Subject: adult-size walking robot for our motion laboratory

Hello,

We run a university laboratory that studies how two-legged machines walk, run and recover from pushes. We need a full-size humanoid robot with legs, arms, hands and a head. We expect to order two a year, for ourselves and partner laboratories.

It works among ordinary furniture, so it should stand between 1.45 and 1.85 m tall and pass an 800 mm doorway with its arms at its sides. Keep it under 90 kg. It hangs from our gantry whenever it is started or stopped; the slings end in M8 eye bolts that must screw in near its top.

It has to walk, run and kick. The thighs must lift 120 degrees forward and the knees bend 120 degrees, both at 600 degrees a second. It must stand on one leg for half a minute, and hold 2 kg in each hand with the arms stretched out. The hands need not grip. Our controllers are learned, so the legs must yield when the ground pushes back, and every joint must know its angle at switch-on without a homing move.

Our chargers are for 48 V. We want one hour on a charge at a mean draw of 900 W. A stop button on the robot, to IEC 60947-5-1, and a radio stop must both cut the motors while the computer keeps running.

We supply two stereo depth cameras, mounted upright side by side and facing forward. Each is 19 x 79 x 23 mm, with two M3 holes 45 mm apart in its back.

It stays indoors, dry, at room temperature. Our own staff will repair it, so a joint should come apart with hand tools. This is a premium research machine: performance comes before price, but we can't pay for tooling that two robots a year would never repay.

Regards,
Laboratory manager

# The design

**What the brief loads**

1. I size for 75 kg, or 736 N.
   - One leg: with the pelvis level, the hip roll axis lies 144 mm from the middle. It holds 736 × 0.144 = 106 N m, or 112 N m with 2 kg in each hand.
   - Squat: with the knee at 90 degrees, a 369 mm shank puts the knee 0.26 m off the load line. That is 96 N m a leg on two legs and 192 N m on one.
   - Running: at 45 degrees of bend the lever is 0.14 m, so three body weights need about 310 N m.
   - Arm: 2 kg at 0.62 m is 12 N m. A 6 kg arm with its centre about 0.2 m out adds another 12.

**A gear that yields to the ground**

2. The waist and every limb joint get a frameless motor and one compound planetary stage of 22:1.
   - A strain-wave gear at 50:1 would reflect (50/22)² = 5.2 times as much rotor inertia into each landing.
   - A plain planetary stage of 22:1 with the same 18-tooth sun needs a 378-tooth ring, 472 mm across at module 1.25.
   - Here an 18-tooth sun drives three stepped planets of 33 and 21 teeth. They roll in a fixed ring of 84 and turn an output ring of 72.

3. Four sizes serve 27 joints.

| Drive | Joints | Rated / peak, N m | Speed, deg/s |
|---|---|---|---|
| Large | hip pitch, knee | 105 / 320 | 700 |
| Leg | waist, hip yaw, ankles | 48 / 145 | 700 |
| Arm | shoulders, arm yaw, elbows | 24 / 70 | 570 |
| Wrist | forearm, wrists | 7.5 / 22 | 860 |

   The large motor gives 320/22 = 14.5 N m at 2,570 rpm. Each of its planets passes 320/0.045/3 = 2.4 kN to the output ring, so sun and planets are case-hardened 16MnCr5 and the rings are hardened 42CrMo4.

4. The leg drive's 48 N m can't hold 106 N m at the hip roll. That joint keeps the leg drive's gears and gets a magnet stack of 34 mm in place of 15, for 110 N m rated and 250 peak.

5. One crossed-roller bearing carries each output. At the hip roll, a fork reaches round the drive and adds a ball bearing behind it.

**Keeping weight high in the leg**

6. The knee drive sits 234 mm below the hip roll axis. At the knee, 368 mm down, it would have (368/234)² = 2.5 times the swing inertia. A crank and an equal lever, both 52 mm, form a parallelogram with one link, so the knee gets the drive's torque and speed unchanged.

7. I centre the 135 degrees of travel, which leaves 22.5 degrees to the dead point at each end. The lever there is 52 × sin 22.5° = 20 mm, and peak torque puts 16 kN in the link. It is weakest across its eyes, 26 mm wide with a 17 mm bore and 12 mm thick: 16,000/108 = 148 MPa, against a yield of about 500 for 7075-T6. The bore's edge sees more, so its fatigue has to be worked out. At that force the crank pin needs both ends held: a second cheek carries the far end and runs in its own bearing in the thigh's inner wall.

8. A drive can't sit on the ankle. Its radius over the ribs is 56 mm and the axis is 70 mm above the floor, which leaves 14 mm where sole, cushion and foot plate take 25. Two drives therefore lie one above the other in the shank, and their rods run to ball joints behind the ankle. Moving together they pitch the foot; moving apart they roll it. With the sole level they give about 227 N m of pitch, or 2.7 body weights at the toe edge 114 mm ahead. With the toes fully up this falls to about 150 N m.

**Torso, arms and head**

9. Three decks and two bulkheads of 7075 carry the shoulders. Side plates of 3 mm and chest plates of 2 mm aluminium sheet close the box. The battery slides out at the front once the chest plate is off.

10. The arms rest 9 to 10 degrees outward. Hanging straight, the palm's inner side would be 182 mm from the middle, and the hip drive reaches 201.

11. The head stands on six struts worked by six small bought servos, so it turns, nods and leans without another large joint. The hands are hollow passive forms.

**Power, stop and wiring**

12. The pack is 48 V and 20 Ah: 960 Wh over 900 W is 1.07 hours. It gives 120 A, or 5.8 kW. One knee at peak torque and full speed would take 320 × 12.2 = 3.9 kW, so two can't do that together, and one only for as long as its leg's 60 A fuse allows.

13. Stop button and radio receiver lie in series with the contactor's coil. The computer is fed through a separate converter and stays on. The six neck servos share its 12 V, so a relay on the bridge board, with its coil in parallel with the contactor's, cuts them too.

14. A magnet on each rotor is read by the driver board behind it. The encoder counts 46 turns without power. The widest joint, 230 degrees, needs 230/360 × 22 = 14. Each joint is zeroed once, at assembly.

15. One cable with power and data runs down each limb from driver to driver, with a keyed plug between each two. Loops outside the joints carry the slack.

**Making two a year**

- Links, decks and housings: 7075-T6, milled or turned from stock. This asks for cutter-sized inside corners and faces that can be reached from a few sides.
- Gears: turned and hobbed, or cut inside the rings, then hardened. The output ring needs a groove where its blind teeth run out.
- Covers, head and hands: PA12 printed from powder, with ways out for the powder in closed forms.
- Torso sheets: cut flat; only the chest plates are bent.
- Foot: a milled tray on 8 mm of cellular foam and 8 mm of rubber.
- Bought: motors, bearings, rod ends, servos, battery, computer, contactor, converter, fans.

**Assembly and service**

1. Build each drive as a unit. Pins through the carrier cover hold the planets in time until they mesh.
2. Screw the hip pitch drives to the pelvis, then add forks, hip units, thighs and shanks. Set the ankle rods with the soles level.
3. Put the bottom deck on with its waist drive, then side plates, shoulder frame and battery.
4. Add arms, chest plates, neck and head, then close the limbs' cable plugs.

For repair, a drive unplugs and unscrews as a whole. Its case is screwed; the motor parts inside are bonded.

**Check against the brief**

- Height 1.45 to 1.85 m: met, 1,650 mm.
- 800 mm doorway: met, about 670 mm over the resting arms and their cable plugs.
- Under 90 kg: met at the 75 kg design mass. The sum of the links comes nearer 78 kg; to be weighed.
- M8 eyes: met, with three threads in the top deck. To turn past the stop button, a standard eye, 36 mm across, needs 18 + 15 = 33 mm between their middles; beside a central button it would get 27. The button therefore sits 8 mm to one side, 35 mm from a single rear eye. The line from that eye to the front one across from it passes the robot's middle, so the robot hangs nearly upright. The eyes go in with the head held level, and their rings stay crosswise, clear of the neck's horns. A spreader must hold the slings clear of the head.
- Thigh 120 degrees, knee 120 degrees: met, 145 and 135.
- 600 degrees a second: met by rating at the hip, 700 on 48 V; 600 takes about 48 × 600/700 = 41 V, so to be tested under load on a nearly empty pack. The knee's 700 will drop with the longer motor that running needs, so its speed on 48 V has to be worked out again, then tested too.
- Half a minute on one leg: to be tested. 106 N m is just inside the 110 rated, but at 78 kg it becomes 110, and 116 with loaded hands. All are far below the 250 peak, so heating decides, and the winding's rise in 30 seconds must be calculated first.
- 2 kg a hand, arms out: about 24 N m against 24 rated, so no reserve for long holds; to be tested, once the shoulder motors' heating is worked out and, if it is too much, their stacks are lengthened. The passive hands need the load strapped on.
- Walking, kicking and yielding legs: to be tested.
- Running: missed on paper. At 78 kg the running case needs about 325 N m, just over the knee's 320 peak, and three body weights on one leg put 3 × 110 = 330 N m on the hip roll, far over its 250. Both need longer motors, which add weight; their gears, the hip fork and the knee's crank and link have to be worked out again. The ankle carries three body weights only to 227/2,296 = 0.099 m ahead, and to 0.065 m with the toes fully up; what push-off needs is still to be calculated.
- Angles at switch-on: met for the 27 drives after the first zeroing; the neck servos' own sensors are to be tested.
- One hour at 900 W: 1.07 hours on paper, a thin reserve; to be tested.
- 48 V chargers: not shown. The pack's 13 cells in series need 13 × 4.2 = 54.6 V when full, through sockets for 15 A; the laboratory has to be asked what its chargers give.
- Both stops, computer on: met as long as the contactor opens. The contactor cuts the 27 drives. The six neck servos, 1 N m each, share the computer's 12 V supply and would stay on, so the relay in their feed drops with the contactor. If the contactor welds shut the drives stay live, and the bridge board sees it only afterwards: a second one in series is needed. The button's IEC 60947-5-1 conformity isn't shown; its maker must certify it.
- Cameras: met, upright and facing forward, 44 mm between their middles, each on two M3 screws 45 mm apart.
- Hand-tool repair: met for changing a drive, though for the hip pitch and hip roll drives a pressed bearing must be pulled; a bonded motor goes back to the workshop.
- Price: not costed. No part needs a mould or die, but the ring gears' inside teeth need their own cutters.

Trade-offs, whose hazards stay open: there are no brakes, so the robot sinks when stopped and depends on the gantry. A stop in mid-stride could drop it on someone, so slack slings stay on while people are near, and I must ask the laboratory whether its gantry reaches wherever the robot will walk; the M8 eyes must be checked for the jerk of a catch, which two of the three may take alone. The drivers must short the motor windings to slow the sinking, on stored charge because the contactor cuts their supply too; how much charge that takes has to be worked out, and then tested. Nothing is weatherproof. With the toes fully down, the heel bar leaves less than the full 25 degrees of ankle roll. The outside cable loops can snag and bring the robot down, so stretch sleeves must hold them to the limbs.

To be done next, as the model that follows has none of these changes:

1. Knee motor, hip roll motor, shorted windings, second contactor, and the sums for knee links, ankles, shoulders and lifting eyes: all hold up release.
2. Sleeves: try them on the first robot, before it walks among furniture.

design.py (build123d, millimetres) builds the pieces and their assembly, and ends with product, the parts list, where each made piece names the folder of its shop programs. Its other words: bodies: what moves as one, the first standing still; joins: how the copies of a body hold; joints: a tree, each at 0 in the pose drawn; loops: pins that close a linkage; couples: gears, screws, belts and cables; cables: drawn only; order: each copy with the way it comes from, and how far; show: about six seconds of the product at work; yearly: how many are made in a year; spec: the ratings, loads, sizes and flows of such a product; drives: what moves each axis; tools: tool points with their payload; balances: it walks, flies, swims or balances; tolerances: datums, sizes and fits that matter, by piece. Part 1 of 5:

FILE: design.py
import math
from bisect import bisect
from collections import defaultdict
from dataclasses import dataclass, replace
from functools import cache
from itertools import accumulate

from build123d import *


# ---------------------------------------------------------------- shop sizes
PITCH = {2: 0.4, 2.5: 0.45, 3: 0.5, 4: 0.7, 5: 0.8, 6: 1, 8: 1.25}  # ISO 261 coarse threads
CLEAR = {2: 2.4, 2.5: 2.9, 3: 3.4, 4: 4.5, 5: 5.5, 6: 6.6, 8: 9}  # ISO 273 medium holes
HEAD = {2: 3.8, 2.5: 4.5, 3: 5.5, 4: 7, 5: 8.5, 6: 10, 8: 13}  # ISO 4762 heads
SINK = {2: 4.4, 2.5: 5.2, 3: 6.2, 4: 7.6, 5: 9.5, 6: 11, 8: 14}  # counterbores
LENGTHS = (5, 6, 8, 10, 12, 14, 16, 20, 25, 30, 35, 40, 45, 50, 55, 60, 65, 70, 80)
PRESS, TIGHT, RACE, JOURNAL = 0.04, 0.03, 0.02, 0.006  # interference: of a made pin; in the seat of a dowel, cup or bush; at a bearing's ring; of a small shaft in one (k5)
SLIP, RUN, LEAD = 0.03, 0.06, 0.4  # locating play, running play, lead-in chamfer
EDGE = 0.3  # broken off the open edges of pieces that are too long for the tumbler
BOND, CRUSH = 0.03, 0.03  # play of a seat for retaining compound; by so much the case squeezes an output bearing's split outer ring
UNDER_NEEDLES, UNDER_BUSH = 0.005, 0.025  # off a journal that runs in needles (h5), or in a PTFE-lined bush (f7)
BALL_BEARINGS = {"686": (6, 8.2, 13, 5), "688": (8, 10.6, 16, 5), "6801": (12, 14.9, 21, 5), "6802": (15, 17.9, 24, 5),
                 "6904": (20, 25, 37, 9), "6908": (40, 46, 62, 12)}  # bore, inner ring's shoulder, outside, width

# ---------------------------------------------------------------- the 3K gear and the four drives
SUN, WHEEL, PINION = 18, 33, 21  # teeth of the sun and of the planet's two steps
FIXED_RING, OUTPUT_RING = SUN + 2 * WHEEL, SUN + WHEEL + PINION
CARRIER_RATIO = 1 / (1 - FIXED_RING * PINION / (OUTPUT_RING * WHEEL))  # turns for one turn of the output
PLANET_RATIO = -CARRIER_RATIO * FIXED_RING / WHEEL
RATIO = CARRIER_RATIO * (1 + FIXED_RING / SUN)  # 22
BACKLASH = 0.05  # of the module, off each gear
PROUD, SPIGOT, COLLAR_TOP = 2, 1.5, -0.2  # the output beyond the case; the pilot on its rear face; the lock ring below the output's face
BOARD_GAP, BOARD_T, CAP_DEPTH = 6.5, 1.6, 18  # board and cap behind the rear face
LEAD_ROOM = 14  # room for the large board's bus leads is left from so far off the axis
MAGNET, MAGNET_BACK = (4, 2), 0.8  # the encoder's magnet, and its place behind the shaft's end: 28 mT at the chip
SHIM, SHIELD = 0.3, 0.5  # thickness of a planet's thrust washers, and of the grease shield


@dataclass(frozen=True)
class Drive:
    """A joint drive about z: the output's face is z = 0 and the motor lies below."""
    name: str
    module: float
    case_d: float
    bolt_d: float  # circle of the case screws
    bolt: float
    lug_r: float
    lug_angles: tuple
    lug_long: float  # 0: the lugs run the whole length, as ribs
    roller: tuple  # crossed roller bearing: type, bore, outside, width, grams
    motor: tuple  # stator's outside and bore, rotor's bore, stack, end turns, grams of stator and rotor
    bearing: str
    needle: tuple  # a planet's pin, its bore round a full row of needles, and the outside of its DIN 988 washers
    gear: tuple  # output web, carrier plates, face of the output ring, face of the fixed ring
    output: tuple  # pilot, screw circle, screw, dowel
    board: tuple  # outside, screw circle, cap
    rating: tuple  # N m rated and peak, degrees a second
    wire: float  # outside of a phase lead, in PTFE

    def __post_init__(self):
        web, plate, face_out, face_fixed = self.gear
        stack, turns = self.motor[3:5]
        z = {"bearing": -PROUD - min(self.bolt, 4), "teeth": -web - plate - 1}
        z["ring"] = z["teeth"] - face_out - 1
        z["motor"] = z["ring"] - face_fixed
        z["stack"] = z["motor"] - 1 - turns
        z["floor"] = z["stack"] - stack - turns - 1
        z["rear"] = z["floor"] - 3
        for level, value in z.items():
            object.__setattr__(self, "z_" + level, value)

    @property
    def orbit(self):
        return self.module * (SUN + WHEEL) / 2

    @property
    def collar_pitch(self):
        """Of the fine thread that the collar runs on."""
        return 0.5 if self.lug_long else 1

    @property
    def hub_pin(self):
        """The cross pin that keys the rotor hub to the sun shaft: diameter, length and place."""
        return *{15: (3, 24), 12: (2.5, 20), 8: (2, 14), 6: (2, 12)}[BALL_BEARINGS[self.bearing][0]], self.z_stack - 2.5

    @property
    def wheel_press(self):
        """A planet's large step is shrunk on so tight."""
        return 0.06 if self.module >= 1 else PRESS if self.module > 0.5 else TIGHT

    @property
    def planet(self):
        """A planet's two ends, between its washers."""
        return self.z_motor + 0.2, self.z_teeth

    @property
    def timing(self):
        """Diameter and radius of the hole in a planet's large step: a pin in it times the two steps, and later the planet in its carrier."""
        return 2 * self.module, 12.5 * self.module

    @property
    def carrier_d(self):
        return 67 * self.module

    @property
    def lead_hole(self):
        return 5 if self.lug_long else 6

    @property
    def case_spots(self):
        """The case screws, in six of the lugs."""
        return polar(self.bolt_d, self.lug_angles[:6])

    @property
    def mount_spots(self):
        """Where a link is screwed to the case: through the other ribs, or into the lugs from the front."""
        return polar(self.bolt_d, self.lug_angles[-6:])

    @property
    def rear_spots(self):
        """Tapped holes in the rear face of a drive with short lugs."""
        return polar(self.case_d - 1, SIX_ODD)

    @property
    def output_spots(self):
        return polar(self.output[1], SIX)

    @property
    def bus_spots(self):
        """Where the bus comes to the board and where it goes on: two leads, soldered in, that lie on its outer face toward -y."""
        return both([(3, 7.5 - self.board[0] / 2) if self.lug_long else (6.5, -21)])

    @property
    def wire_holes(self):
        """In its board: the hole for a phase, that for a pole of the bus, and how far the two poles lie apart."""
        return {66: (3, 4.4, 8.6), 52: (1.6, 2.15, 4.6), 44: (1.15, 1.75, 4.3)}[self.board[0]]

    @property
    def land(self):
        """Beyond this y the large board lies on the case, which takes its heat."""
        return self.board[0] / 2 - 9.5

    @property
    def lead_spots(self):
        """Where the three phases pass the rear wall, each straight over its hole in the board."""
        return [(k * (9.2 if self.lug_long else 12.4), (self.board[1] + BALL_BEARINGS[self.bearing][2]) / 4 - 0.5) for k in (-1, 0, 1)]

    @property
    def board_spots(self):
        return polar(self.board[1], THREE)


SIX, SIX_ODD, THREE = tuple(range(0, 360, 60)), tuple(range(30, 360, 60)), (90, 210, 330)
PAIRED = (-6, 66, 114, 186, 234, 306, 6, 54, 126, 174, 246, 294)
LARGE = Drive("Large", 1.25, 126, 128, 5, 4.5, SIX + SIX_ODD, 0, ("RA10008UU", 100, 116, 8, 160), (120, 96, 84, 18, 3.5, 640, 190),
              "6802", (12, 16, 18), (7, 3, 10, 7), (36, 62, 6, 5), (66, 58, 72), (105, 320, 700), 2.7)
LEG = Drive("Leg", 1, 103, 104, 4, 3.8, SIX + SIX_ODD, 0, ("RA8008UU", 80, 96, 8, 120), (94, 70, 58, 15, 3.5, 400, 115),
            "6801", (9, 13, 15), (6, 3, 10, 7), (30, 62, 5, 4), (66, 58, 72), (48, 145, 700), 2.7)
ARM = Drive("Arm", 0.6, 72, 81, 3, 3.8, PAIRED, 10, ("RA5008UU", 50, 66, 8, 80), (66, 48, 39, 16, 3.5, 230, 62),
            "688", (5, 8, 10), (5, 3, 8, 6), (18, 38, 4, 3), (52, 44, 56), (24, 70, 570), 1.7)
WRIST = Drive("Wrist", 0.5, 56, 61, 2.5, 3, SIX, 6, ("CRBT405", 40, 51, 5, 23), (50, 34, 26, 10, 3, 95, 26),
              "686", (4, 6, 8), (4, 2, 5, 4), (14, 28, 3, 2.5), (44, 36, 48), (7.5, 22, 860), 1.4)
SIZES = LARGE, LEG, ARM, WRIST
# The hip roll carries the body on one leg: it is the leg drive with a longer motor
ROLL = replace(LEG, name="Roll", motor=(94, 70, 58, 34, 3.5, 835, 262), rating=(110, 250, 570))
MOTOR_PIECES = "motor housing", "stator", "rotor", "rotor hub", "sun shaft"

# ---------------------------------------------------------------- pelvis and legs; the left side is drawn, +x outward, -y forward
HIP_FACE, HIP_SLOPE, HIP_CLOCK = (80, 838), 15, 8  # hip pitch output in x and z; its axis falls outward; the two cases are staggered
HIP_REACH, HIP_DROP = 70, 13  # from that face to the roll axis, along and across the pitch axis
WAIST_Z, PELVIS_TOP, PELVIS_BOTTOM, PELVIS_DEEP = 930, 918, 788, 70
WAIST_SCREWS = [(x, y) for x in (-24, 24) for y in (-62, 62)]
PELVIS_SCREWS = [(-13, 843), (13, 843), (0, 806)]
IMU_TOP, IMU_BOTTOM, IMU_HALF, IMU_FRONT = 927, 880, 37, -100
IMU_SCREWS = [(-15, 893), (15, 893)]
PELVIS_WAY, STAND_SCREWS = (16, 34), [(0, -12), (0, 12)]  # the cable way at the back, and the threads for a stand underneath
ROLL_FACE, CHEEK, FORK_END, REAR_CHEEK, FORK_BASE = -33, (-39, -51), 49, (61, 71), 12  # along y; the fork's base is so thick
FORK_SCREWS, FORK_DOWELS = [[(FORK_BASE / 2 - HIP_REACH, HIP_DROP + t) for t in row] for row in ((-12, 0, 12), (-24, 24))]
CAP_SCREWS = [(0, -20), (0, 20)]
SADDLE_TOP, YAW_FACE, SADDLE_BLOCK = -69, -138, -56.5  # below the roll axis
SADDLE_SCREWS = [(x, -62.5) for x in (-26, -9, 9, 26)]
LEG_OFFSET = 14  # the leg's middle plane lies outside the yaw axis
THIGH_TOP, TONGUE, THIGH_IN, THIGH_OUT = -152, -165, 20, 32  # underside of the head ring and of its tongue; faces of the side walls
THIGH_SCREWS = [(y, -158.5) for y in (-26, -11, 11, 26)]
KNEE_DRIVE, KNEE_FACE, KNEE_FLOOR, BULGE = (0, -234), 18, 12, 72.5
POCKET_PLAY, POCKET_LANDS = 0.3, (60, 120, 180)  # round the knee drive; over these angles the wall reaches in between its ribs
KNEE, KNEE_RANGE, KNEE_CRANK = (22, -368), 135, 52  # the pivot lies behind the leg's axis
KNEE_LINK = math.dist(KNEE, KNEE_DRIVE)
LINK_LEAN = math.degrees(math.atan2(KNEE[0] - KNEE_DRIVE[0], KNEE_DRIVE[1] - KNEE[1]))
CRANK_START = LINK_LEAN + (180 - KNEE_RANGE) / 2  # forward of upright, with the leg straight
KNEE_LEVER = (KNEE[0] - KNEE_CRANK * math.sin(math.radians(CRANK_START)), KNEE[1] + KNEE_CRANK * math.cos(math.radians(CRANK_START)))
KNEE_SEATS = 21, 23  # of the knee shaft in the two sides of the shank's clevis
CRANK_T, LINK_T, LINK_PIN, KNEE_SHAFT, KNEE_HALF = 17.5, 12, 15, 20, 18.85  # the shank's knee leaves 0.3 of end play between its washers
CRANK_CHEEK, CHEEK_BEARING = (CRANK_T + LINK_T + 0.5, 37.5), "6908"  # the crank's second cheek, from the output's face
CHEEK_DOWELS, CLEVIS_GAP = [(0, 0), (0, -30)], LINK_T + 1
INNER_COVER_SCREWS = [(-58, -246), (48, -197), (-14, -350)]
OUTER_COVER_SCREWS = [(-31, -167), (31, -167), (-26, -318), (16, -322)]
ANKLE_DRIVES, ANKLE_FACE, SHANK_HALF, SHANK_RING = (-451, -567), 31.5, 31, 59
ANKLE_Z, ANKLE_HEIGHT, ANKLE_PIN, ANKLE_EAR, YOKE_EYE = -737, 70, 12, (16, 26), (20, 30)
ROLL_WASHER = 24, 1.5  # outside and thickness of the thrust washer at each end of the ankle cross
ANKLE_CRANK, CRANK_DROOP, CRANK_HUB, CLEVIS_CHEEK = 64, (12, 17), 8, 7  # radius; below level with the leg straight; thickness of its two cheeks
HEEL_BAR, HEEL_BALL, HEEL_EYE = 16, (54, 46, 17), 22  # diameter; from the ankle; half the width of its eye
ROD_D, ROD_SCREW, ROD_BALL, ROD_NECK, ROD_END = 11, 8, (20, 20), 11.5, 28  # a rod end's thread and bore; its ball's diameter and width, and its neck; centre to the rod's end
PAD_BACK = [(-42, -335), (-57, -395), (-64, -465), (-64, -555), (-55, -625), (-42, -674)]
PAD_FRONT = [(-50, -332), (-70, -366), (-82, -398), (-91, -450), (-90, -515), (-81, -590), (-66, -672)]
PAD_HALF, PAD_SCREWS, TIES = 20, [(0, -500), (0, -518)], (-392, -664)
FOOT = [(-46, -92, 8), (-22, -114, 8), (62, -114, 10), (62, 122, 22), (-46, 122, 22)]
SOLE_T, CUSHION_T, FOOT_FLOOR, FOOT_RIM = 8, 8, 25, 34
YOKE_SCREWS = [(x, y) for x in (-9, 9) for y in (-12, 12)]
CUSHION_TABS, TAB_T, TAB_EYE = (-72, 92), 2, 19.5  # along the sides; thickness; height of its screw above the sole
LEG_POSE = {"left": (2, 1, 18), "right": (1, 3, 34)}

# ---------------------------------------------------------------- torso, arms and head
FRONT, FLAT_HALF, SIDE, SKIN = 93, 66, 109, 2  # inside the plates: half the depth, of the flat front, of the width
BOTTOM_DECK, MID_DECK, TOP_DECK = (1005, 1019), (1235, 1248), (1372, 1384)
CHEST_BOTTOM, FLANK_TOP, CHEST_TOP = 1002, (1334, 1267), 1383
ROWS = (1012, 1241.5)  # the screws that hold the plates to the two lower decks
FRONT_SCREWS, FLANK_SCREWS, SIDE_SCREWS, TOP_SCREWS = (-46, 0, 46), (10, 44), (-32, 0, 32), [(-21, 1378), (21, 1378)]
BULKHEAD, TORSO_BOARD, BOARD_HOLES = (46, 54), (96, 76), [(x, z) for x in (-43, 43) for z in (1272, 1338)]
SHOULDER, SHOULDER_RISE, SHOULDER_FACE, SHOULDER_PLATE = (162, 1386), 30, -62, 10  # roll axis; the pitch axis rises outward through it
LEDGE = 1.2  # the shoulder plates lie against a step in each bulkhead
COVER_BOSSES = [(-84, 40), (-85, 16)]  # along and across the pitch axis
ARM_OFFSET, ARM_ROLL_FACE, ARM_TOP, ARM_YAW_FACE = 52, 22, -50, -121
BRACKET_T, BRACKET_FLOOR = 8, 5  # thickness of the shoulder bracket, and under its pocket
BRACKET_SCREWS = [(54, -23), (69, -25), (69, -42), (54, -42)]
ELBOW_Z, ELBOW_FACE, FOREARM_FACE, WRIST_Z, WRIST_STEP = -183, -28, -313, -399, 64
WRIST_FACE, HAND_FACE, HAND_TOP = -24, -17, -531
WRIST_PLATE_T = 8
COLLAR_SIDES, COLLAR_SCREWS, COLLAR_PITCH = (-39, 42), (-296, -282), 5.5  # on each side a dowel between two screws
WRIST_SCREWS, HAND_SCREWS = [(x, z) for x in (-9, 9) for z in (-329, -338)], [(0, -506), (0, -522)]
ARM_POSE = {"left": 10, "right": 9}  # shoulder roll
HEAD_W, HEAD_H, HEAD_Z, HEAD_FRONT, HEAD_BACK, HEAD_SPLIT = 144, 182, 1559, -68, 62, 14
FACE_W, FACE_H, FACE_Y, CAMERA, CAMERA_X = 105, 143, -59, (19, 79, 23), 22
HEAD_PLATE, HEAD_SCREWS = (1464, 1472), [(-20, -17), (20, -17), (-17, 5), (17, 5)]
HEAD_FLOOR, HEAD_VENT = 1474.5, 28  # the floor inside the head, and the width of the two vents in it
HEAD_POSE = (-4, 4)
SERVO, SERVO_Z, SERVO_FACE, SERVO_X = (20, 34, 23), 1417, 43, 10.5  # case; height of its axis; its horn's face from the neck's axis
HORN, HORN_RISE, STRUT_TOP, STRUT_BALL = 18, 15, (52, 9, 1468), (7, 8)  # top balls: from the axis, aside, height
BATTERY, BATTERY_Y, COMPUTER, COMPUTER_Y = (128, 98, 220.5), -31, (117, 38, 112), 38
CLIP_HEIGHT = 4.6  # of a cable above the face that it is clipped to
PLUGS = {"Leg": (48, 22, 11), "Arm": (28, 16, 7)}  # a mated pair in a bus lead: Amass XT90 (2+2) and XT30 (2+2)
SERVO_PAD = 1.6  # a rubber strip 2 thick, squeezed under each pair of servos
LIFTING_EYES, BUTTON_PANEL = [(-27, -68), (27, -68), (-27, 68)], 3.5  # threads for M8 eye bolts in the top deck; its thickness under the buttons
STOP_AT, POWER_AT = (8, 68), (0, -70)  # the two buttons; the stop button stands aside, so that the rear eye bolt can turn
FAN_Z, DECK_WAY = 1180, (-30, 58, 30, 81)
BULKHEAD_FEET, BULKHEAD_HEADS, PLATE_EDGE_SCREWS = (-70, -25, 25, 70), (-32, 32), (-9, 0, 9)
TRIM_SCREWS, COMPUTER_SCREWS = [(x, y) for x in (-72, 72) for y in (-36, 36)], [(-50, COMPUTER_Y), (50, COMPUTER_Y)]


# ---------------------------------------------------------------- features, used inside BuildPart and BuildSketch
CUT, COMMON = Mode.SUBTRACT, Mode.INTERSECT


def polar(d, angles, centre=(0, 0)):
    return [(centre[0] + d / 2 * math.cos(math.radians(a)), centre[1] + d / 2 * math.sin(math.radians(a))) for a in angles]


def both(points):
    """The points and their mirror images across the second axis."""
    return [*points, *[(-p[0], *p[1:]) for p in points[::-1] if p[0]]]


def outline(*corners):
    """A face through corners (x, y) or (x, y, radius)."""
    with BuildSketch(mode=Mode.PRIVATE) as sketch:
        turn = sum(a[0] * b[1] - a[1] * b[0] for a, b in zip(corners, corners[1:] + corners[:1]))
        Polygon(*[c[:2] for c in corners[::1 if turn > 0 else -1]], align=None)
        for x, y, radius in [c for c in corners if len(c) == 3 and c[2]]:
            fillet(sketch.vertices().sort_by_distance((x, y, 0))[0], radius)
    return sketch.sketch


def discs(d, *spots):
    with BuildSketch(mode=Mode.PRIVATE) as sketch:
        with Locations(*spots or [(0, 0)]):
            Circle(d / 2)
    return sketch.sketch


def slot(a, b, width):
    with BuildSketch(mode=Mode.PRIVATE) as sketch:
        SlotCenterPoint(((a[0] + b[0]) / 2, (a[1] + b[1]) / 2), b, width)
    return sketch.sketch


def oblong(x0, y0, x1, y1, radius=0):
    return outline((x0, y0, radius), (x1, y0, radius), (x1, y1, radius), (x0, y1, radius))


def belt(*circles):
    """The face inside a belt that runs anticlockwise round circles (x, y, radius): a negative radius is a hollow, 0 a corner."""
    normals = [math.degrees(math.atan2(b[1] - a[1], b[0] - a[0]) - math.acos(round((a[2] - b[2]) / math.dist(a[:2], b[:2]), 10)))
               for a, b in zip(circles, circles[1:] + circles[:1])]
    on = lambda c, angle: polar(2 * c[2], [angle], c)[0]
    edges = []
    for k, c in enumerate(circles):
        start, end, after = normals[k - 1], normals[k], circles[(k + 1) % len(circles)]
        if c[2]:
            middle = start + (end - start) % 360 / 2 if c[2] > 0 else start - (start - end) % 360 / 2
            edges.append(Edge.make_three_point_arc(on(c, start), on(c, middle), on(c, end)))
        if math.dist(on(c, end), on(after, end)) > 1e-4:
            edges.append(Edge.make_line(on(c, end), on(after, end)))
    return Sketch([Face(Wire(edges))])


def lobed(d, circle, lug_r, angles, root):
    """A disc with round lugs on a circle, blended by the radius root; lugs that stand close share one blend."""
    r, far, angles = d / 2, circle / 2, sorted(angles)
    aside = math.degrees(math.acos((far ** 2 + (r + root) ** 2 - (lug_r + root) ** 2) / (2 * far * (r + root))))
    circles = []
    for a, b in zip(angles, angles[1:] + [angles[0] + 360]):
        circles.append((*polar(circle, [a])[0], lug_r))
        if b - a > 2 * aside:
            circles += [(*polar(d + 2 * root, [a + aside])[0], -root), (0, 0, r), (*polar(d + 2 * root, [b - aside])[0], -root)]
        else:
            half = math.radians(b - a) / 2
            out = far * math.cos(half) + math.sqrt((lug_r + root) ** 2 - (far * math.sin(half)) ** 2)
            circles.append((*polar(2 * out, [(a + b) / 2])[0], -root))
    return belt(*circles)


def plane_of(along):
    """The plane to draw in and the way in which places are counted: "x", "y", "z", or the z of a frame."""
    plane = {"z": Plane.XY, "x": Plane.YZ, "y": Plane.XZ}[along] if isinstance(along, str) else Plane(along)
    return plane, plane.z_dir * (-1 if isinstance(along, str) and along == "y" else 1)


def slab(face, start, end, along="z", mode=Mode.ADD):
    """Extrudes a face drawn in (x, y), (y, z) or (x, z) between two places on the third axis, or along a frame's z."""
    plane, way = plane_of(along)
    extrude([Pos(way * start) * (plane * f) for f in face.faces()], end - start, dir=way, mode=mode)


def turned(*points, mode=Mode.ADD):
    """Revolves a profile of (diameter, z) about z; a third number chamfers that corner."""
    profile = []
    for before, (d, z, *edge), after in zip(points[-1:] + points[:-1], points, points[1:] + points[:1]):
        at = Vector(d / 2, 0, z)
        profile += [at + (Vector(p[0] / 2, 0, p[1]) - at).normalized() * edge[0] for p in (before, after)] if edge else [at]
    revolve(Face(Wire.make_polygon(profile)), Axis.Z, mode=mode)


def bore(d, spots, start, end, along="z"):
    slab(discs(d, *spots), start, end, along, CUT)


def seat(d, spot, start, end, along="z", lead=LEAD):
    """A bore that fits, with a lead-in at its mouth."""
    plane, way = plane_of(along)
    mouth = Plane(plane.from_local_coords(spot) + way * start, z_dir=way * (end - start))
    bore(d, [spot], start, end, along)
    add(Solid.make_cone(d / 2 + lead, d / 2, lead, mouth), mode=CUT)


def tapped(size, spots, start, depth, along="z"):
    """Blind threads, drilled three pitches deeper; the sign of depth says which way they run."""
    bore(size, spots, start, start + depth, along)
    bore(core(size), spots, start, start + depth + math.copysign(3 * PITCH[size], depth), along)


def facing(origin, z, x):
    return Plane(origin, x_dir=x, z_dir=z).location


def mirrored(part):
    with BuildPart() as p:
        add(mirror(part, Plane.YZ, mode=Mode.PRIVATE))
    return p.part


def core(size):
    return {2.5: 2.05, 8: 6.8}.get(size, size - PITCH[size])


def sunk(size, spots, start, head, end, along="z"):
    """Clearance holes from start to end, counterbored as far as head."""
    bore(CLEAR[size], spots, start, end, along)
    if head != start:
        bore(SINK[size], spots, start, head, along)


def flank(module, teeth, internal):
    """Root, middle and tip of an involute flank as (diameter, half the tooth's angle); for a ring, of its gap."""
    pitch, pressure = module * teeth, math.radians(20)
    base = pitch * math.cos(pressure)
    involute = lambda a: math.tan(a) - a
    half = (math.pi / 2 + (BACKLASH if internal else -BACKLASH)) / teeth + involute(pressure)
    low, high = (pitch - 2 * module, pitch + 2.5 * module) if internal else (pitch - 2.5 * module, pitch + 2 * module)
    start = max(low, base)
    return low, [(d, math.degrees(half - involute(math.acos(base / d)))) for d in (start, (start + high) / 2, high)]


@cache
def gear_face(module, teeth, internal=False):
    """A spur gear with a tooth on +y, or the room inside a ring with a gap on +y."""
    root, side = flank(module, teeth, internal)
    at = lambda d, angle: polar(d, [angle])[0]
    (foot, wide), _, (tip, narrow) = side
    edges = []
    for middle in [90 + 360 * k / teeth for k in range(teeth)]:
        edges += [Edge.make_three_point_arc(*[at(d, middle + hand * a) for d, a in side]) for hand in (-1, 1)]
        edges.append(Edge.make_three_point_arc(at(tip, middle - narrow), at(tip, middle), at(tip, middle + narrow)))
        edges.append(Edge.make_three_point_arc(at(root, middle + wide), at(root, middle + 180 / teeth), at(root, middle + 360 / teeth - wide)))
        if foot > root:
            edges += [Edge.make_line(at(root, middle + hand * wide), at(foot, middle + hand * wide)) for hand in (-1, 1)]
    return Sketch([Face(Wire(edges))])


def section(x, y0, y1, z0, z1, n):
    """The outline across x: y0 to y1 wide, z0 to z1 high; n is 2 for an ellipse, 3 for a full one, 6 for nearly square."""
    y, z, edges = (y0 + y1) / 2, (z0 + z1) / 2, []
    for high in (z1 - z, z0 - z):
        turns = [k * math.pi / 400 for k in range(401)]
        fine = [Vector(x, y + (y1 - y) * math.copysign(abs(math.cos(t)) ** (2 / n), math.cos(t)), z + high * round(math.sin(t), 12) ** (2 / n)) for t in turns]
        run = [0, *accumulate((b - a).length for a, b in zip(fine, fine[1:]))]
        spots = [(bisect(run, s := run[-1] * k / 10) - 1, s) for k in range(1, 10)]
        points = [fine[0], *(fine[i] + (fine[i + 1] - fine[i]) * ((s - run[i]) / (run[i + 1] - run[i])) for i, s in spots), fine[-1]]
        ways = [Vector(0, 0, way * high).normalized() * (run[-1] / 10) for way in (1, -1)]
        edges.append(Edge.make_spline(points, ways, parameters=list(range(11)), scale=False))
    return Wire(edges)


def even(rows, count):
    """Rows at even steps, on curves that pass through the given ones and never overshoot them."""
    steps = [math.hypot(b[0] - a[0], max(abs(v - u) for u, v in zip(a[1:5], b[1:5]))) for a, b in zip(rows, rows[1:])]
    rates = [[(v - u) / h for u, v in zip(a, b)] for a, b, h in zip(rows, rows[1:], steps)]
    slopes = [rates[0], *([2 * p * q / (p + q) if p * q > 0 else 0 for p, q in zip(a, b)] for a, b in zip(rates, rates[1:])), rates[-1]]
    out = []
    for i in range(count):
        s, k = i * sum(steps) / (count - 1), 0
        while k < len(steps) - 1 and s > steps[k]:
            s, k = s - steps[k], k + 1
        t, h = s / steps[k], steps[k]
        out.append([(1 + 2 * t) * (1 - t) ** 2 * a + t * (1 - t) ** 2 * h * p + t * t * (3 - 2 * t) * b + t * t * (t - 1) * h * q
                    for a, b, p, q in zip(rows[k], rows[k + 1], slopes[k], slopes[k + 1])])
    return out


def body(rows, at=Plane.XY, count=16):
    """A smooth solid along the plane's x through rows (x, y0, y1, z0, z1, n)."""
    return Solid.make_loft([at * section(*r) for r in even(rows, count)])


def lofted(faces, along, mode=Mode.ADD, ruled=False):
    """Lofts through (face, place) pairs."""
    plane, way = plane_of(along)
    add(Solid.make_loft([Pos(way * at) * (plane * f.faces()[0].outer_wire()) for f, at in faces], ruled), mode=mode)


def curve(points):
    return Edge.make_spline([Vector(*p) for p in points])


def between(first, second):
    """The face between two smooth curves that run the same way."""
    return Sketch([Face(Wire([curve(first), Edge.make_line(first[-1], second[-1]), curve(second[::-1]), Edge.make_line(second[0], first[0])]))])


# ---------------------------------------------------------------- pieces of a drive
def case_face(d):
    """The case's section with its ribs or lugs."""
    return lobed(d.case_d, d.bolt_d, d.lug_r, d.lug_angles, 3.2 if d.lug_long else 5.2)


def drum_face(d):
    """Behind short lugs: the drum with six low ribs."""
    return lobed(d.case_d, d.case_d - 1, d.bolt + 0.3, SIX_ODD, 4.2)


def bearing_housing(d):
    _, _, outside, _, _ = d.roller
    with BuildPart() as p:
        slab(case_face(d), d.z_ring, -PROUD)
        bore(outside - 5, [(0, 0)], d.z_ring, 0)
        seat(outside - RACE, (0, 0), d.z_ring, d.z_bearing)
        if d.lug_long:
            bore(d.bolt, polar(d.bolt_d, d.lug_angles), d.z_ring, 0)
        else:
            tapped(d.bolt, d.case_spots, d.z_ring, 2.4 * d.bolt)
            bore(CLEAR[d.bolt], d.mount_spots, d.z_ring, 0)
            bore(2 * d.lug_r + 4, polar(d.bolt_d + 3, SIX_ODD), 0, d.z_bearing + 0.5)
    return p.part


def fixed_ring(d):
    """Lies between the two housings: one spigot centres it and clamps the output bearing, the other centres the motor.
    The front spigot is ground to suit its bearing's width."""
    _, _, outside, width, _ = d.roller
    top, bottom, stator = d.z_bearing - width + CRUSH, d.z_motor - 1.5, d.motor[0]
    with BuildPart() as p:
        slab(case_face(d), d.z_motor, d.z_ring)
        turned((outside - 4, top), (outside - RACE - SLIP, top, LEAD), (outside - RACE - SLIP, d.z_ring), (outside - 4, d.z_ring))
        turned((stator - 4, bottom), (stator - SLIP, bottom, LEAD), (stator - SLIP, d.z_motor), (stator - 4, d.z_motor))
        slab(gear_face(d.module, FIXED_RING, True), d.z_motor, d.z_ring, mode=CUT)
        bore(CLEAR[d.bolt], polar(d.bolt_d, d.lug_angles), d.z_motor, d.z_ring)
    return p.part


def grease_shield(d):
    """Bonded behind the fixed ring; with the carrier's plate it shuts the gears off from the motor"""
    with BuildPart() as p:
        slab(discs(d.motor[0] - 4.6) - discs(d.carrier_d + 0.6), 0, SHIELD)
    return p.part


def hub_thickness(d):
    return 3 + 2 * d.module // 0.75


def motor_housing(d):
    stator, _, _, stack, _, _, _ = d.motor
    _, shoulder, outside, width = BALL_BEARINGS[d.bearing]
    boss_top = d.z_stack - hub_thickness(d) - 1
    with BuildPart() as p:
        if d.lug_long:
            slab(drum_face(d), d.z_rear, d.z_motor - d.lug_long)
            slab(case_face(d), d.z_motor - d.lug_long, d.z_motor)
            slab(drum_face(d), d.z_motor - d.lug_long, d.z_motor)
            tapped(d.bolt, d.rear_spots, d.z_rear, 2.4 * d.bolt + 1)
        else:
            slab(case_face(d), d.z_rear, d.z_motor)
            bore(2 * d.lug_r + 4, polar(d.bolt_d + 3, SIX), d.z_rear, d.z_rear + d.bolt + 0.5)
        bore(CLEAR[d.bolt], polar(d.bolt_d, d.lug_angles), d.z_rear, d.z_motor)
        seat(stator, (0, 0), d.z_motor, d.z_stack - stack)
        bore(stator - 5, [(0, 0)], d.z_motor, d.z_floor)
        slab(discs(outside + 4), d.z_floor, boss_top)
        turned((0, d.z_rear), (d.board[2], d.z_rear), (d.board[2], d.z_rear - SPIGOT, LEAD), (0, d.z_rear - SPIGOT))
        bore(outside - 2, [(0, 0)], d.z_rear, boss_top)
        seat(outside + BOND, (0, 0), boss_top, boss_top - width)
        seat(outside + BOND, (0, 0), d.z_rear - SPIGOT, d.z_rear + width)
        slab(discs(5.5, *d.board_spots), d.z_rear - BOARD_GAP, d.z_rear - SPIGOT)
        if not d.lug_long:
            slab(discs(d.board[0]) & oblong(-40, d.land, 40, 40), d.z_rear - BOARD_GAP, d.z_rear - SPIGOT)
        tapped(2.5, d.board_spots, d.z_rear - BOARD_GAP, 6.5)
        bore(d.lead_hole, d.lead_spots, d.z_rear - SPIGOT, d.z_floor)
    return p.part


def thread_relief(d):
    """Diameter and both edges of the groove that ends the collar's thread."""
    half = max(d.collar_pitch, 0.55)
    return d.roller[1] - 1.4 * d.collar_pitch, d.z_bearing + half, d.z_bearing - half


def output_ring(d):
    """A cup with the output teeth inside, and outside the bearing's seat and the collar's thread; its floor is the joint's flange.
    The teeth run out into a groove."""
    _, inside, _, width, _ = d.roller
    pilot, circle, screw, dowel = d.output
    end, web, tip, room = d.z_ring + 1, -d.gear[0], d.module * (OUTPUT_RING - 2), d.module * (OUTPUT_RING + 3)
    root, above, below = thread_relief(d)
    with BuildPart() as p:
        turned((0, 2.5), (pilot - SLIP, 2.5, LEAD), (pilot - SLIP, 0), (inside, 0, (inside - root) / 2), (inside, above), (root, above), (root, below),
               (inside + RACE, below), (inside + RACE, d.z_bearing - width),
               (inside + 4, d.z_bearing - width), (inside + 4, end), (tip, end), (tip, d.z_teeth), (room, d.z_teeth), (room, web), (0, web))
        slab(gear_face(d.module, OUTPUT_RING, True), end, d.z_teeth, mode=CUT)
        bore(screw, d.output_spots, web, 0)
        bore(dowel - (TIGHT if dowel > 3 else RACE), [(0, circle / 2)], web, 0)
    return p.part


def output_collar(d):
    """A lock ring, notched for its spanner, that clamps the bearing's inner ring; it stands clear of the link.
    The smallest bearing has no seals: there the ring fills the housing's lip, as a gap seal."""
    kind, inside, outside, _, _ = d.roller
    rim = [(inside + 4, COLLAR_TOP, LEAD), (inside + 4, d.z_bearing)] if kind.endswith("UU") else [(outside - 5.4, COLLAR_TOP, LEAD), (outside - 5.4, d.z_bearing, 0.8)]
    with BuildPart() as p:
        turned((inside, COLLAR_TOP), *rim, (inside, d.z_bearing))
        slab(oblong(-2.5, -inside, 2.5, inside) + oblong(-inside, -2.5, inside, 2.5), COLLAR_TOP - 1.2, 0, mode=CUT)
    return p.part


def sun_nose(d):
    return math.ceil(16 * d.module) / 2


def sun_shaft(d):
    """The carrier's bush runs on its nose, and on the shoulder below."""
    shaft, top = BALL_BEARINGS[d.bearing][0], -d.gear[0] - 0.6
    neck, shoulder = sun_nose(d) + 2, d.z_teeth + 0.3
    with BuildPart() as p:
        turned((0, top), (sun_nose(d) - RUN, top, LEAD), (sun_nose(d) - RUN, shoulder), (neck, shoulder), (neck, d.z_ring + 0.5), (shaft + JOURNAL, d.z_ring + 0.5),
               (shaft + JOURNAL, d.z_rear + 0.2, LEAD), (shaft / 2, d.z_rear + 0.2), (shaft / 2, d.z_rear + 9), (0, d.z_rear + 9))
        slab(gear_face(d.module, SUN), d.z_stack, d.z_ring + 0.5)
        bore(d.hub_pin[0] - RACE, [(0, d.hub_pin[2])], -shaft, shaft, "y")
    return p.part


def hub_slot(d):
    """Takes the ends of the cross pin."""
    return d.hub_pin[0] + SLIP, d.hub_pin[1] + 0.6


def rotor_hub(d):
    _, _, yoke, stack, _, _, _ = d.motor
    shaft, shoulder, outside, _ = BALL_BEARINGS[d.bearing]
    web, end, hole = d.z_stack - hub_thickness(d), d.z_stack - stack, shaft - (JOURNAL if d.lug_long else TIGHT)
    with BuildPart() as p:
        turned((hole, d.z_stack, LEAD), (yoke - 2 * SLIP, d.z_stack, LEAD), (yoke - 2 * SLIP, end), (yoke + 3, end), (yoke + 3, end - 0.8),
               (yoke - 4, end - 0.8), (yoke - 4, web), (shoulder, web), (shoulder, web - 1), (hole, web - 1))
        slab(oblong(*[hand * size / 2 for hand in (-1, 1) for size in hub_slot(d)]), web - 1, d.z_stack, mode=CUT)
        if yoke > 50:
            bore(yoke // 5, polar(0.62 * yoke, SIX), web, d.z_stack)
    return p.part


def magnet_holder(d):
    """A plug, bonded into the sun shaft's end: it carries the encoder's magnet and backs the rear bearing's inner ring, at z = 0."""
    shaft, shoulder, _, _ = BALL_BEARINGS[d.bearing]
    end, pocket = -MAGNET_BACK - MAGNET[1], MAGNET[0] + 0.1
    with BuildPart() as p:
        turned((0, 6), (shaft / 2 - 2 * BOND, 6, LEAD), (shaft / 2 - 2 * BOND, 0), (shoulder, 0), (shoulder, end), (pocket, end), (pocket, -MAGNET_BACK), (0, -MAGNET_BACK))
    return p.part


def wheel_seat(d):
    return math.ceil(34 * d.module) / 2


def planet_pinion(d):
    """The planet's small step, with a shank for the large one; its chamfer finds the output ring's gaps.
    The bore is the needles' race. It is honed to this size once the large step is shrunk on"""
    (low, high), tip, shank = d.planet, d.module * (PINION + 2), wheel_seat(d) + d.wheel_press
    with BuildPart() as p:
        slab(gear_face(d.module, PINION), d.z_ring, high)
        turned((tip - 2 * LEAD, high), (tip + 2, high), (tip + 2, high - LEAD - 1), mode=CUT)
        turned((0, d.z_ring), (shank, d.z_ring), (shank, low, 0.3), (0, low))
        bore(d.needle[1], [(0, 0)], low, 0)
    return p.part


def planet_wheel(d):
    low = d.planet[0] + 0.1
    with BuildPart() as p:
        slab(gear_face(d.module, WHEEL), low, d.z_ring)
        seat(wheel_seat(d), (0, 0), d.z_ring, low, lead=0.3)
        bore(d.timing[0], [(0, -d.timing[1])], low, d.z_ring)
    return p.part


def post_spots(d):
    return polar(52 * d.module, (30, 150, 270))


def post_spigot(d):
    return round(7 * d.module)


def carrier(d):
    """The rear plate with three posts, whose spigots key the cover to it; the planets' pins are pressed through both."""
    floor = d.z_motor - 0.2
    with BuildPart() as p:
        slab(discs(d.carrier_d), floor - d.gear[1], floor)
        slab(discs(11 * d.module, *post_spots(d)), floor, d.z_teeth + 0.4)
        slab(discs(post_spigot(d) - SLIP, *post_spots(d)), d.z_teeth + 0.4, d.z_teeth + 0.2 + d.gear[1])
        bore(21 * d.module, [(0, 0)], floor - d.gear[1], floor)
        bore(d.needle[0] - TIGHT, polar(2 * d.orbit, THREE), floor - d.gear[1], floor)
    return p.part


def carrier_cover(d):
    """Three timing pins through it hold the planets until they are in mesh with the sun and the fixed ring."""
    low = d.z_teeth + 0.4
    with BuildPart() as p:
        slab(discs(d.carrier_d), low, low + d.gear[1])
        seat(sun_nose(d) + 2 - TIGHT, (0, 0), low, 0, lead=0.3)
        for spots, size in ((post_spots(d), post_spigot(d)), (polar(2 * d.orbit, THREE), d.needle[0] - TIGHT)):
            for at in spots:
                seat(size, at, low, 0, lead=0.3)
        bore(d.timing[0], polar(2 * (d.orbit - d.timing[1]), THREE), low, 0)
    return p.part


def carrier_bush(d):
    """The carrier's bearing, pressed into its cover; it floats between the sun's shoulder and the output's floor"""
    nose, low, high = sun_nose(d), d.z_teeth + 0.35, -d.gear[0] - 0.2
    with BuildPart() as p:
        turned((nose, low), (nose + 2, low), (nose + 2, high, 0.3), (nose, high))
    return p.part


def driver_board(d):
    """Its underside, z = 0, faces the cap; the encoder chip in the middle of its top faces the magnet."""
    phase, pole, apart = d.wire_holes
    with BuildPart() as p:
        slab(discs(d.board[0]), 0, BOARD_T)
        bore(2.7, d.board_spots, 0, BOARD_T)
        bore(phase, d.lead_spots, 0, BOARD_T)
        bore(pole, [(x, y + way * apart / 2) for x, y in d.bus_spots for way in (1, -1)], 0, BOARD_T)
    return p.part


def driver_cap(d):
    """Its edge is cut in twelve facets; the bus leads leave through the notch in its rim."""
    outside, top, end = d.board[2] - 0.6, d.z_rear - SPIGOT - 0.3, d.z_rear - CAP_DEPTH
    facets = lambda across: outline(*polar(across / math.cos(math.radians(15)), range(15, 360, 30)))
    with BuildPart() as p:
        lofted([(facets(outside - 9), end), (facets(outside + 0.5), end + 4.75), (facets(outside + 0.5), top)], "z", ruled=True)
        slab(discs(outside), end, top, mode=COMMON)
        turned((0, end + 1.8), (outside - 2.6, end + 1.8, 3), (outside - 2.6, top), (0, top), mode=CUT)
        slab(discs(7.5, *d.board_spots) & discs(outside - 2.4), end + 4.5, d.z_rear - BOARD_GAP - BOARD_T)
        slab(discs(7.5, *d.board_spots) & discs(outside - 7), end + 1.5, end + 4.5)
        sunk(2.5, d.board_spots, end, end + 6.5, top)
        slab(oblong(-7, -outside, 7, 4 - outside / 2, 1), top, end + 3.5, mode=CUT)
    return p.part


def ring(inside, outside, low, high):
    with BuildPart() as p:
        turned((inside, low), (outside, low), (outside, high), (inside, high))
    return p.part


def lead_bush(d):
    """Lines the hole for a motor lead; z = 0 is under its flange. Its gripping ribs are drawn as a tight skin"""
    hole, long = d.lead_hole, d.z_floor - d.z_rear + SPIGOT
    with BuildPart() as p:
        turned((hole - 1, -0.8), (hole + 1.5, -0.8), (hole + 1.5, 0), (hole + 0.08, 0), (hole + 0.08, long, 0.2), (hole - 1, long))
    return p.part


def stator(d):
    outside, inside, _, stack, turns, _, _ = d.motor
    top, end = d.z_stack, d.z_stack - stack
    with BuildPart() as p:
        turned((inside, top), (inside + 2, top), (inside + 2, top + turns, 1), (outside - 6, top + turns, 1), (outside - 6, top), (outside - 0.04, top),
               (outside - 0.04, end), (outside - 6, end), (outside - 6, end - turns, 1), (inside + 2, end - turns, 1), (inside + 2, end), (inside, end))
    return p.part


def rotor(d):
    return ring(d.motor[2], d.motor[1] - 1, d.z_stack - d.motor[3], d.z_stack)


def roller_ring(d, outer):
    _, inside, outside, width, _ = d.roller
    middle = (inside + outside) / 2
    return ring(*((middle + 0.05, outside) if outer else (inside, middle - 0.05)), d.z_bearing - width, d.z_bearing)


def ball_ring(kind, outer):
    inside, shoulder, outside, width = BALL_BEARINGS[kind]
    return ring(*((shoulder + 0.1, outside) if outer else (inside, shoulder)), 0, width)


def needle_bearing(d):
    """The row of needles, drawn as a sleeve"""
    return ring(d.needle[0] + SLIP, d.needle[1], 0, d.planet[1] - d.planet[0] - 0.2)


def planet_washer(d):
    return ring(d.needle[0] + 0.1, d.needle[2], 0, SHIM)


def button_screw(size, length):
    with BuildPart() as p:
        turned((0, -length), (size, -length, size / 8), (size, 0), (1.9 * size, 0), (1.9 * size, 0.1 * size), (1.5 * size, 0.38 * size),
               (0.8 * size, 0.55 * size), (0, 0.55 * size))
        slab(outline(*polar(0.72 * size, SIX)), 0.2 * size, size, mode=CUT)
    return p.part


def output_seat(d, at, grip, thick, pilot=None):
    """Where a link lies on an output: pilot bore, dowel hole and counterbored screws, in metal that is thick so far."""
    size, circle, screw, dowel_d = d.output
    seat(size, (0, 0), 0, pilot or thick, at)
    bore(dowel_d + SLIP, [(0, circle / 2)], 0, thick if thick < 4 * dowel_d + 5 else dowel_d + 3, at)
    sunk(screw, d.output_spots, thick, grip, 0, at)


def rear_seat(d, at, depth):
    """The bore that takes a case's rear pilot and its board."""
    seat(d.board[2] + 2 * SLIP, (0, 0), d.z_rear, d.z_rear - depth, at)


def dowel(d, length):
    with BuildPart() as p:
        turned((0, 0), (d, 0, d / 10), (d, length, d / 10), (0, length))
    return p.part


def cap_screw(size, length):
    with BuildPart() as p:
        turned((0, -length), (size, -length, size / 8), (size, 0), (HEAD[size], 0), (HEAD[size], size, size / 10), (0, size))
        slab(outline(*polar(0.92 * size, SIX)), 0.45 * size, size, mode=CUT)
    return p.part


# ---------------------------------------------------------------- pelvis, drawn in the robot's frame
X, Y, Z = (1, 0, 0), (0, 1, 0), (0, 0, 1)
IN, FORWARD, UP, DOWN = (-1, 0, 0), (0, -1, 0), Z, (0, 0, -1)
HIP = Pos(HIP_FACE[0], 0, HIP_FACE[1]) * Rot(0, HIP_SLOPE, 0)  # its x is the left hip's pitch axis
HIP_CASE = {side: HIP * facing((0, 0, 0), X, Z) * Rot(0, 0, turn) for side, turn in (("left", HIP_CLOCK), ("right", -HIP_CLOCK))}
WAIST_OUT = facing((0, 0, WAIST_Z), DOWN, X)
PELVIS_CORE = (HIP * Pos(LARGE.z_rear, 0, 0)).position  # the middle of a hip drive's rear face


def wedge_half(z):
    return PELVIS_CORE.X + (z - PELVIS_CORE.Z) * math.tan(math.radians(HIP_SLOPE))


def pelvis_way(z=0, grow=0):
    wide, high = PELVIS_WAY
    return slot((0, z - (high - wide) / 2), (0, z + (high - wide) / 2), wide + 2 * grow)


def make_pelvis_frame():
    """A wedge between the two hip pitch drives; both boards lie in its bore."""
    with BuildPart() as p:
        slab(outline(*both([(wedge_half(z), z) for z in (PELVIS_BOTTOM, PELVIS_TOP)])), -PELVIS_DEEP, PELVIS_DEEP, "y")
        slab(outline(*both([(PELVIS_DEEP - 12, PELVIS_BOTTOM), (PELVIS_DEEP, PELVIS_BOTTOM + 10), (PELVIS_DEEP, PELVIS_TOP)])), -50, 50, "x", COMMON)
        turned((0, PELVIS_TOP), (30 - SLIP, PELVIS_TOP), (30 - SLIP, PELVIS_TOP + 4, LEAD), (0, PELVIS_TOP + 4))
        for at in (HIP_CASE["left"], Rot(0, 0, 180) * HIP_CASE["left"]):
            rear_seat(LARGE, at, 11)
            bore(66, [(0, 0)], LARGE.z_rear, LARGE.z_rear - 34, at)
            for x, y in LARGE.mount_spots:
                tapped(5, [(x, y)], LARGE.z_rear, -13, at) if x > -40 else bore(5, [(x, y)], LARGE.z_rear, LARGE.z_rear - 26, at)
        slab(slot((30, PELVIS_CORE.Z), (36, PELVIS_CORE.Z), 34), -40, 40, "x", CUT)  # room for the leads
        tapped(6, STAND_SCREWS, PELVIS_BOTTOM, 14)
        tapped(6, WAIST_SCREWS, PELVIS_TOP, -13)
        tapped(3, PELVIS_SCREWS + IMU_SCREWS, -PELVIS_DEEP, 7, "y")
        bore(7, [(0, IMU_BOTTOM - 5)], -PELVIS_DEEP, -20, "y")
        slab(pelvis_way(PELVIS_CORE.Z), PELVIS_DEEP, 40, "y", CUT)  # the leads' plugs pass it
    return p.part


def make_pelvis_bush():
    """Lines the mouth of the cable way; z = 0 is under its flange. Its gripping ribs are drawn as a tight skin"""
    with BuildPart() as p:
        slab(pelvis_way(grow=2), 0, 1.5)
        slab(pelvis_way(grow=0.04), -6, 0)
        slab(pelvis_way(grow=-1), -6, 1.5, mode=CUT)
    return p.part


def make_waist_flange():
    with BuildPart() as p:
        slab(belt((0, 0, 41), (26, PELVIS_DEEP - 8, 8), (-26, PELVIS_DEEP - 8, 8), (0, 0, 41), (-26, 8 - PELVIS_DEEP, 8), (26, 8 - PELVIS_DEEP, 8)), PELVIS_TOP, PELVIS_TOP + 7)
        slab(discs(82), PELVIS_TOP + 7, WAIST_Z)
        output_seat(LEG, WAIST_OUT, 6.5, WAIST_Z - PELVIS_TOP)
        sunk(6, WAIST_SCREWS, PELVIS_TOP + 7, PELVIS_TOP + 4, PELVIS_TOP)
    return p.part


def make_pelvis_plate():
    with BuildPart() as p:
        slab(outline(*both([(17, 799, 3), (29, 858), (33, PELVIS_TOP - 2, 3)])), -PELVIS_DEEP - 3, -PELVIS_DEEP, "y")
        slab(slot((-8, 832), (8, 832), 7) + slot((-4, 816), (4, 816), 7) + slot((-12, 852), (12, 852), 5), -80, -60, "y", CUT)
        slab(slot((0, IMU_BOTTOM - 5), (0, IMU_BOTTOM + 16), 7), -80, -60, "y", CUT)
        bore(3.4, PELVIS_SCREWS + IMU_SCREWS + [(-8, 824), (8, 824)], -80, -60, "y")
    return p.part

def make_sensor_housing():
    """The blue-grey box on the pelvis front, over the inertial sensor."""
    back = -PELVIS_DEEP - 3
    with BuildPart() as p:
        slab(oblong(-IMU_HALF, IMU_BOTTOM, IMU_HALF, IMU_TOP, 2), IMU_FRONT + 6, back, "y")
        slab(oblong(3 - IMU_HALF, IMU_BOTTOM + 19, IMU_HALF - 3, IMU_TOP - 3, 2), IMU_FRONT + 9, back, "y", CUT)
        slab(oblong(-IMU_HALF + 1, IMU_BOTTOM, IMU_HALF - 1, IMU_BOTTOM + 3), IMU_FRONT - 4, IMU_FRONT + 6, "y")
        slab(outline((IMU_FRONT + 6, IMU_BOTTOM + 3), (IMU_FRONT - 4, IMU_BOTTOM + 3), (IMU_FRONT + 5, IMU_TOP - 2), (IMU_FRONT + 6, IMU_TOP - 2)), -2, 2, "x")
        slab(slot((-25, 903), (-25, 911), 6) + slot((25, 903), (25, 911), 6) + discs(5, (-14, 920), (14, 920)), IMU_FRONT, IMU_FRONT + 10, "y", CUT)
        slab(oblong(-4, IMU_BOTTOM, 4, IMU_BOTTOM + 20), back, back - 7, "y", CUT)
        sunk(3, IMU_SCREWS, IMU_FRONT + 6, back - 7, back, "y")
    return p.part


def make_receiver_cover():
    """The pale slotted box under it, over the radio stop's receiver, which slides out at the back."""
    back, low = -PELVIS_DEEP - 3, IMU_BOTTOM - 21
    with BuildPart() as p:
        slab(oblong(-IMU_HALF, IMU_FRONT - 5, IMU_HALF, back, 5), low, IMU_BOTTOM)
        slab(oblong(2 - IMU_HALF, IMU_FRONT - 3, IMU_HALF - 2, back - 2, 3) + oblong(-28, back - 6, 28, back), low + 2, IMU_BOTTOM, mode=CUT)
        with BuildSketch(mode=Mode.PRIVATE) as vents:
            with Locations((0, IMU_BOTTOM - 5.5)), GridLocations(3, 0, 19, 1):
                Rectangle(1.4, 5)
        slab(vents.sketch, IMU_FRONT - 6, IMU_FRONT, "y", CUT)
    return p.part


def make_hip_guard():
    """The black ring round a hip pitch drive's front."""
    with BuildPart() as p:
        turned((120, -19), (147, -19, 3), (147, -4, 3), (120, -4))
        slab(lobed(LARGE.case_d + 0.2, LARGE.bolt_d, LARGE.lug_r + 0.1, LARGE.lug_angles, 5), -20, 0, mode=CUT)
    return p.part


# ---------------------------------------------------------------- hip; the fork is drawn about the roll axis, with x along the pitch axis
FORK_ON_PITCH = facing((-HIP_REACH, 0, HIP_DROP), X, Z)
ROLL_AXIS = facing((0, ROLL_FACE, 0), FORWARD, X)
YAW_AXIS = facing((0, 0, YAW_FACE), DOWN, X)
YAW_CASE = YAW_AXIS * Rot(0, 0, 90)


def cheek_face():
    return belt((0, 0, 41), (-38, HIP_DROP + 28, 8), (-HIP_REACH, HIP_DROP + 35, 0), (-HIP_REACH, HIP_DROP - 35, 0))


def make_left_hip_fork():
    back = FORK_BASE - HIP_REACH
    with BuildPart() as p:
        slab(cheek_face(), *CHEEK, "y")
        slab(discs(78), ROLL_FACE, CHEEK[0], "y")
        slab(outline((-HIP_REACH - 1, CHEEK[0] - 1), (-HIP_REACH - 1, CHEEK[1] - 1), (-46, CHEEK[1] - 1)), -60, 70, mode=CUT)
        slab(outline((CHEEK[0], HIP_DROP - 39), (-18, HIP_DROP - 42), (18, HIP_DROP - 42), (FORK_END, HIP_DROP - 32), (FORK_END, HIP_DROP + 32),
                     (18, HIP_DROP + 42), (-18, HIP_DROP + 42), (CHEEK[0], HIP_DROP + 35)), -HIP_REACH, back, "x")
        output_seat(LARGE, FORK_ON_PITCH, 5.5, FORK_BASE)
        output_seat(LEG, ROLL_AXIS, 10.5, ROLL_FACE - CHEEK[1])
        tapped(2.5, CAP_SCREWS, CHEEK[1], 6, "y")
        tapped(5, FORK_SCREWS, FORK_END, -12, "y")
        bore(6 - TIGHT, FORK_DOWELS, FORK_END, FORK_END - 11, "y")
    return p.part


def make_left_hip_cheek():
    """The fork's rear arm, with a second bearing for the roll axis. Two dowels take its moment; the bearing's outer ring finds
    its place in the seat's play, and is bonded there"""
    _, _, outside, width = BALL_BEARINGS["6904"]
    back, low, high = FORK_BASE - HIP_REACH, HIP_DROP - 32, HIP_DROP + 32
    with BuildPart() as p:
        slab(oblong(-HIP_REACH, low, back, high), FORK_END, REAR_CHEEK[1], "y")
        slab(belt((0, 0, 26), (back, high, 0), (back, low, 0)), *REAR_CHEEK, "y")
        seat(outside + 2 * BOND, (0, 0), REAR_CHEEK[0], REAR_CHEEK[0] + width, "y")
        bore(outside - 4, [(0, 0)], *REAR_CHEEK, "y")
        sunk(5, FORK_SCREWS, REAR_CHEEK[1], REAR_CHEEK[1] - 7, FORK_END, "y")
        for at in FORK_DOWELS:
            seat(6 + RACE, at, FORK_END, REAR_CHEEK[1], "y")
    return p.part


def make_hip_cap():
    with BuildPart() as p:
        turned((0, 0), (74, 0), (74, 4.5, 1.5), (0, 4.5))
        sunk(2.5, CAP_SCREWS, 4.5, 2, 0)
    return p.part


def roll_plate():
    """Round the roll drive, with a foot that stands on the saddle."""
    return belt((0, 0, 57), (-48.5, -59, -14), (-33, SADDLE_TOP + 2, 2), (33, SADDLE_TOP + 2, 2), (48.5, -59, -14))


def make_hip_roll_ring():
    with BuildPart() as p:
        slab(roll_plate(), -PROUD, 5)
        bore(86, [(0, 0)], -PROUD, 5)
        sunk(4, LEG.mount_spots, 5, 0, -PROUD)
        bore(4.2, LEG.case_spots, -PROUD, 5)
        bore(CLEAR[5], SADDLE_SCREWS, -PROUD, 5)
    return p.part


def make_hip_roll_cover():
    """Closes the roll drive's rear and carries the journal of the second bearing"""
    face, top, (shaft, shoulder, _, width) = ROLL.z_rear, ROLL_FACE - REAR_CHEEK[0] + 1, BALL_BEARINGS["6904"]
    with BuildPart() as p:
        slab(roll_plate(), face - 8, face)
        turned((0, face - 8), (78, face - 8), (78, top), (shoulder, top), (shoulder, top - 1), (shaft + JOURNAL, top - 1), (shaft + JOURNAL, top - 1 - width, LEAD), (0, top - 1 - width))
        seat(ROLL.board[2] + RACE, (0, 0), face, face - 14.5)
        bore(4, LEG.mount_spots, face, face - 8)
        bore(CLEAR[5], SADDLE_SCREWS, face, face - 8)
        slab(oblong(-14, -50, 14, -LEAD_ROOM - 1, 4), top, face - 8, mode=CUT)
    return p.part


def make_hip_saddle():
    """The yaw drive's lid; the roll drive stands on its block."""
    low, block = YAW_FACE - LEG.z_rear, (ROLL_FACE + PROUD, ROLL_FACE - ROLL.z_rear)
    with BuildPart() as p:
        slab(case_face(LEG), low, SADDLE_TOP)
        slab(outline(*both([(34, block[0], 3), (34, block[1] - 3), (31, block[1])])), SADDLE_TOP, SADDLE_BLOCK)
        rear_seat(LEG, YAW_CASE, 11)
        bore(4, LEG.mount_spots, LEG.z_rear, LEG.z_rear - 14, YAW_CASE)
        for y, depth in zip(block, (11, -11)):
            tapped(5, SADDLE_SCREWS, y, depth, "y")
        for hand in (1, -1):
            slab(oblong(hand * LEAD_ROOM, -14, hand * 47, 14, 4), low + 4, SADDLE_BLOCK, mode=CUT)
    return p.part


# ---------------------------------------------------------------- thigh and shank, drawn on the straight leg's middle plane, below the roll axis
THIGH_ON_YAW = Pos(-LEG_OFFSET, 0, 0) * YAW_AXIS
KNEE_AXIS = facing((KNEE_FACE, *KNEE_DRIVE), IN, Y)
LINK_X = KNEE_FACE - CRANK_T - 0.25 - LINK_T / 2
CLEVIS, PIN_HALF = (LINK_X - CLEVIS_GAP / 2, LINK_X + CLEVIS_GAP / 2), 18.5
ANKLE_AXES = (facing((-ANKLE_FACE, 0, ANKLE_DRIVES[0]), IN, DOWN), facing((ANKLE_FACE, 0, ANKLE_DRIVES[1]), X, DOWN) * Rot(0, 0, 180))


def make_left_thigh_head():
    """A ring on the yaw output, with a tongue between the thigh's side walls; the slotted lip in front is blended into the ring."""
    half, relief = THIGH_IN - SLIP, -35.8
    with BuildPart() as p:
        slab(discs(111, (-LEG_OFFSET, 0)), THIGH_TOP, YAW_FACE)
        slab(oblong(-half, TONGUE, half, THIGH_TOP), -38, relief, "y")
        slab(outline(*both([(half - 0.8, TONGUE), (half, TONGUE + 0.8), (half, THIGH_TOP)])), relief, 34, "y")
        with BuildPart(mode=Mode.PRIVATE) as lip:
            slab(oblong(-39, TONGUE, 25, THIGH_TOP) - slot((-39, THIGH_TOP - 12), (-39, TONGUE - 12), 24), -60, -37.5, "y")
            slab(discs(111, (-LEG_OFFSET, 0)), TONGUE, THIGH_TOP, mode=COMMON)
        add(lip.part)
        bore(5.4, both([(THIGH_IN + 1.7, relief)]), TONGUE, THIGH_TOP)  # relief for the walls' edges
        output_seat(LEG, THIGH_ON_YAW, 8.5, YAW_FACE - TONGUE, pilot=5)
        slab(slot((17, 0), (26, 0), 10.4), TONGUE, THIGH_TOP, mode=CUT)
        for hand in (-1, 1):
            tapped(5, THIGH_SCREWS, hand * THIGH_IN, -hand * 10, "x")
            slab(slot((hand * 7, -156), (hand * 14, -156), 7), -60, -39, "y", CUT)
    return p.part


def turn(point, centre, angle):
    """A point of a side view, turned about a centre."""
    return polar(2 * math.dist(point, centre), [math.degrees(math.atan2(point[1] - centre[1], point[0] - centre[0])) + angle], centre)[0]


FOLDED_SHANK = (*turn((0, ANKLE_DRIVES[0]), KNEE, KNEE_RANGE), -SHANK_RING - 0.6)
BRIDGE_SCREWS, BRIDGE_DOWELS = polar(124, (-60, 0, 60), KNEE_DRIVE), polar(124, (-45, 45), KNEE_DRIVE)
CHEEK_SCREWS, FRONT_BRIDGE = polar(20, THREE), (-80, -218, -28, TONGUE - 0.3)
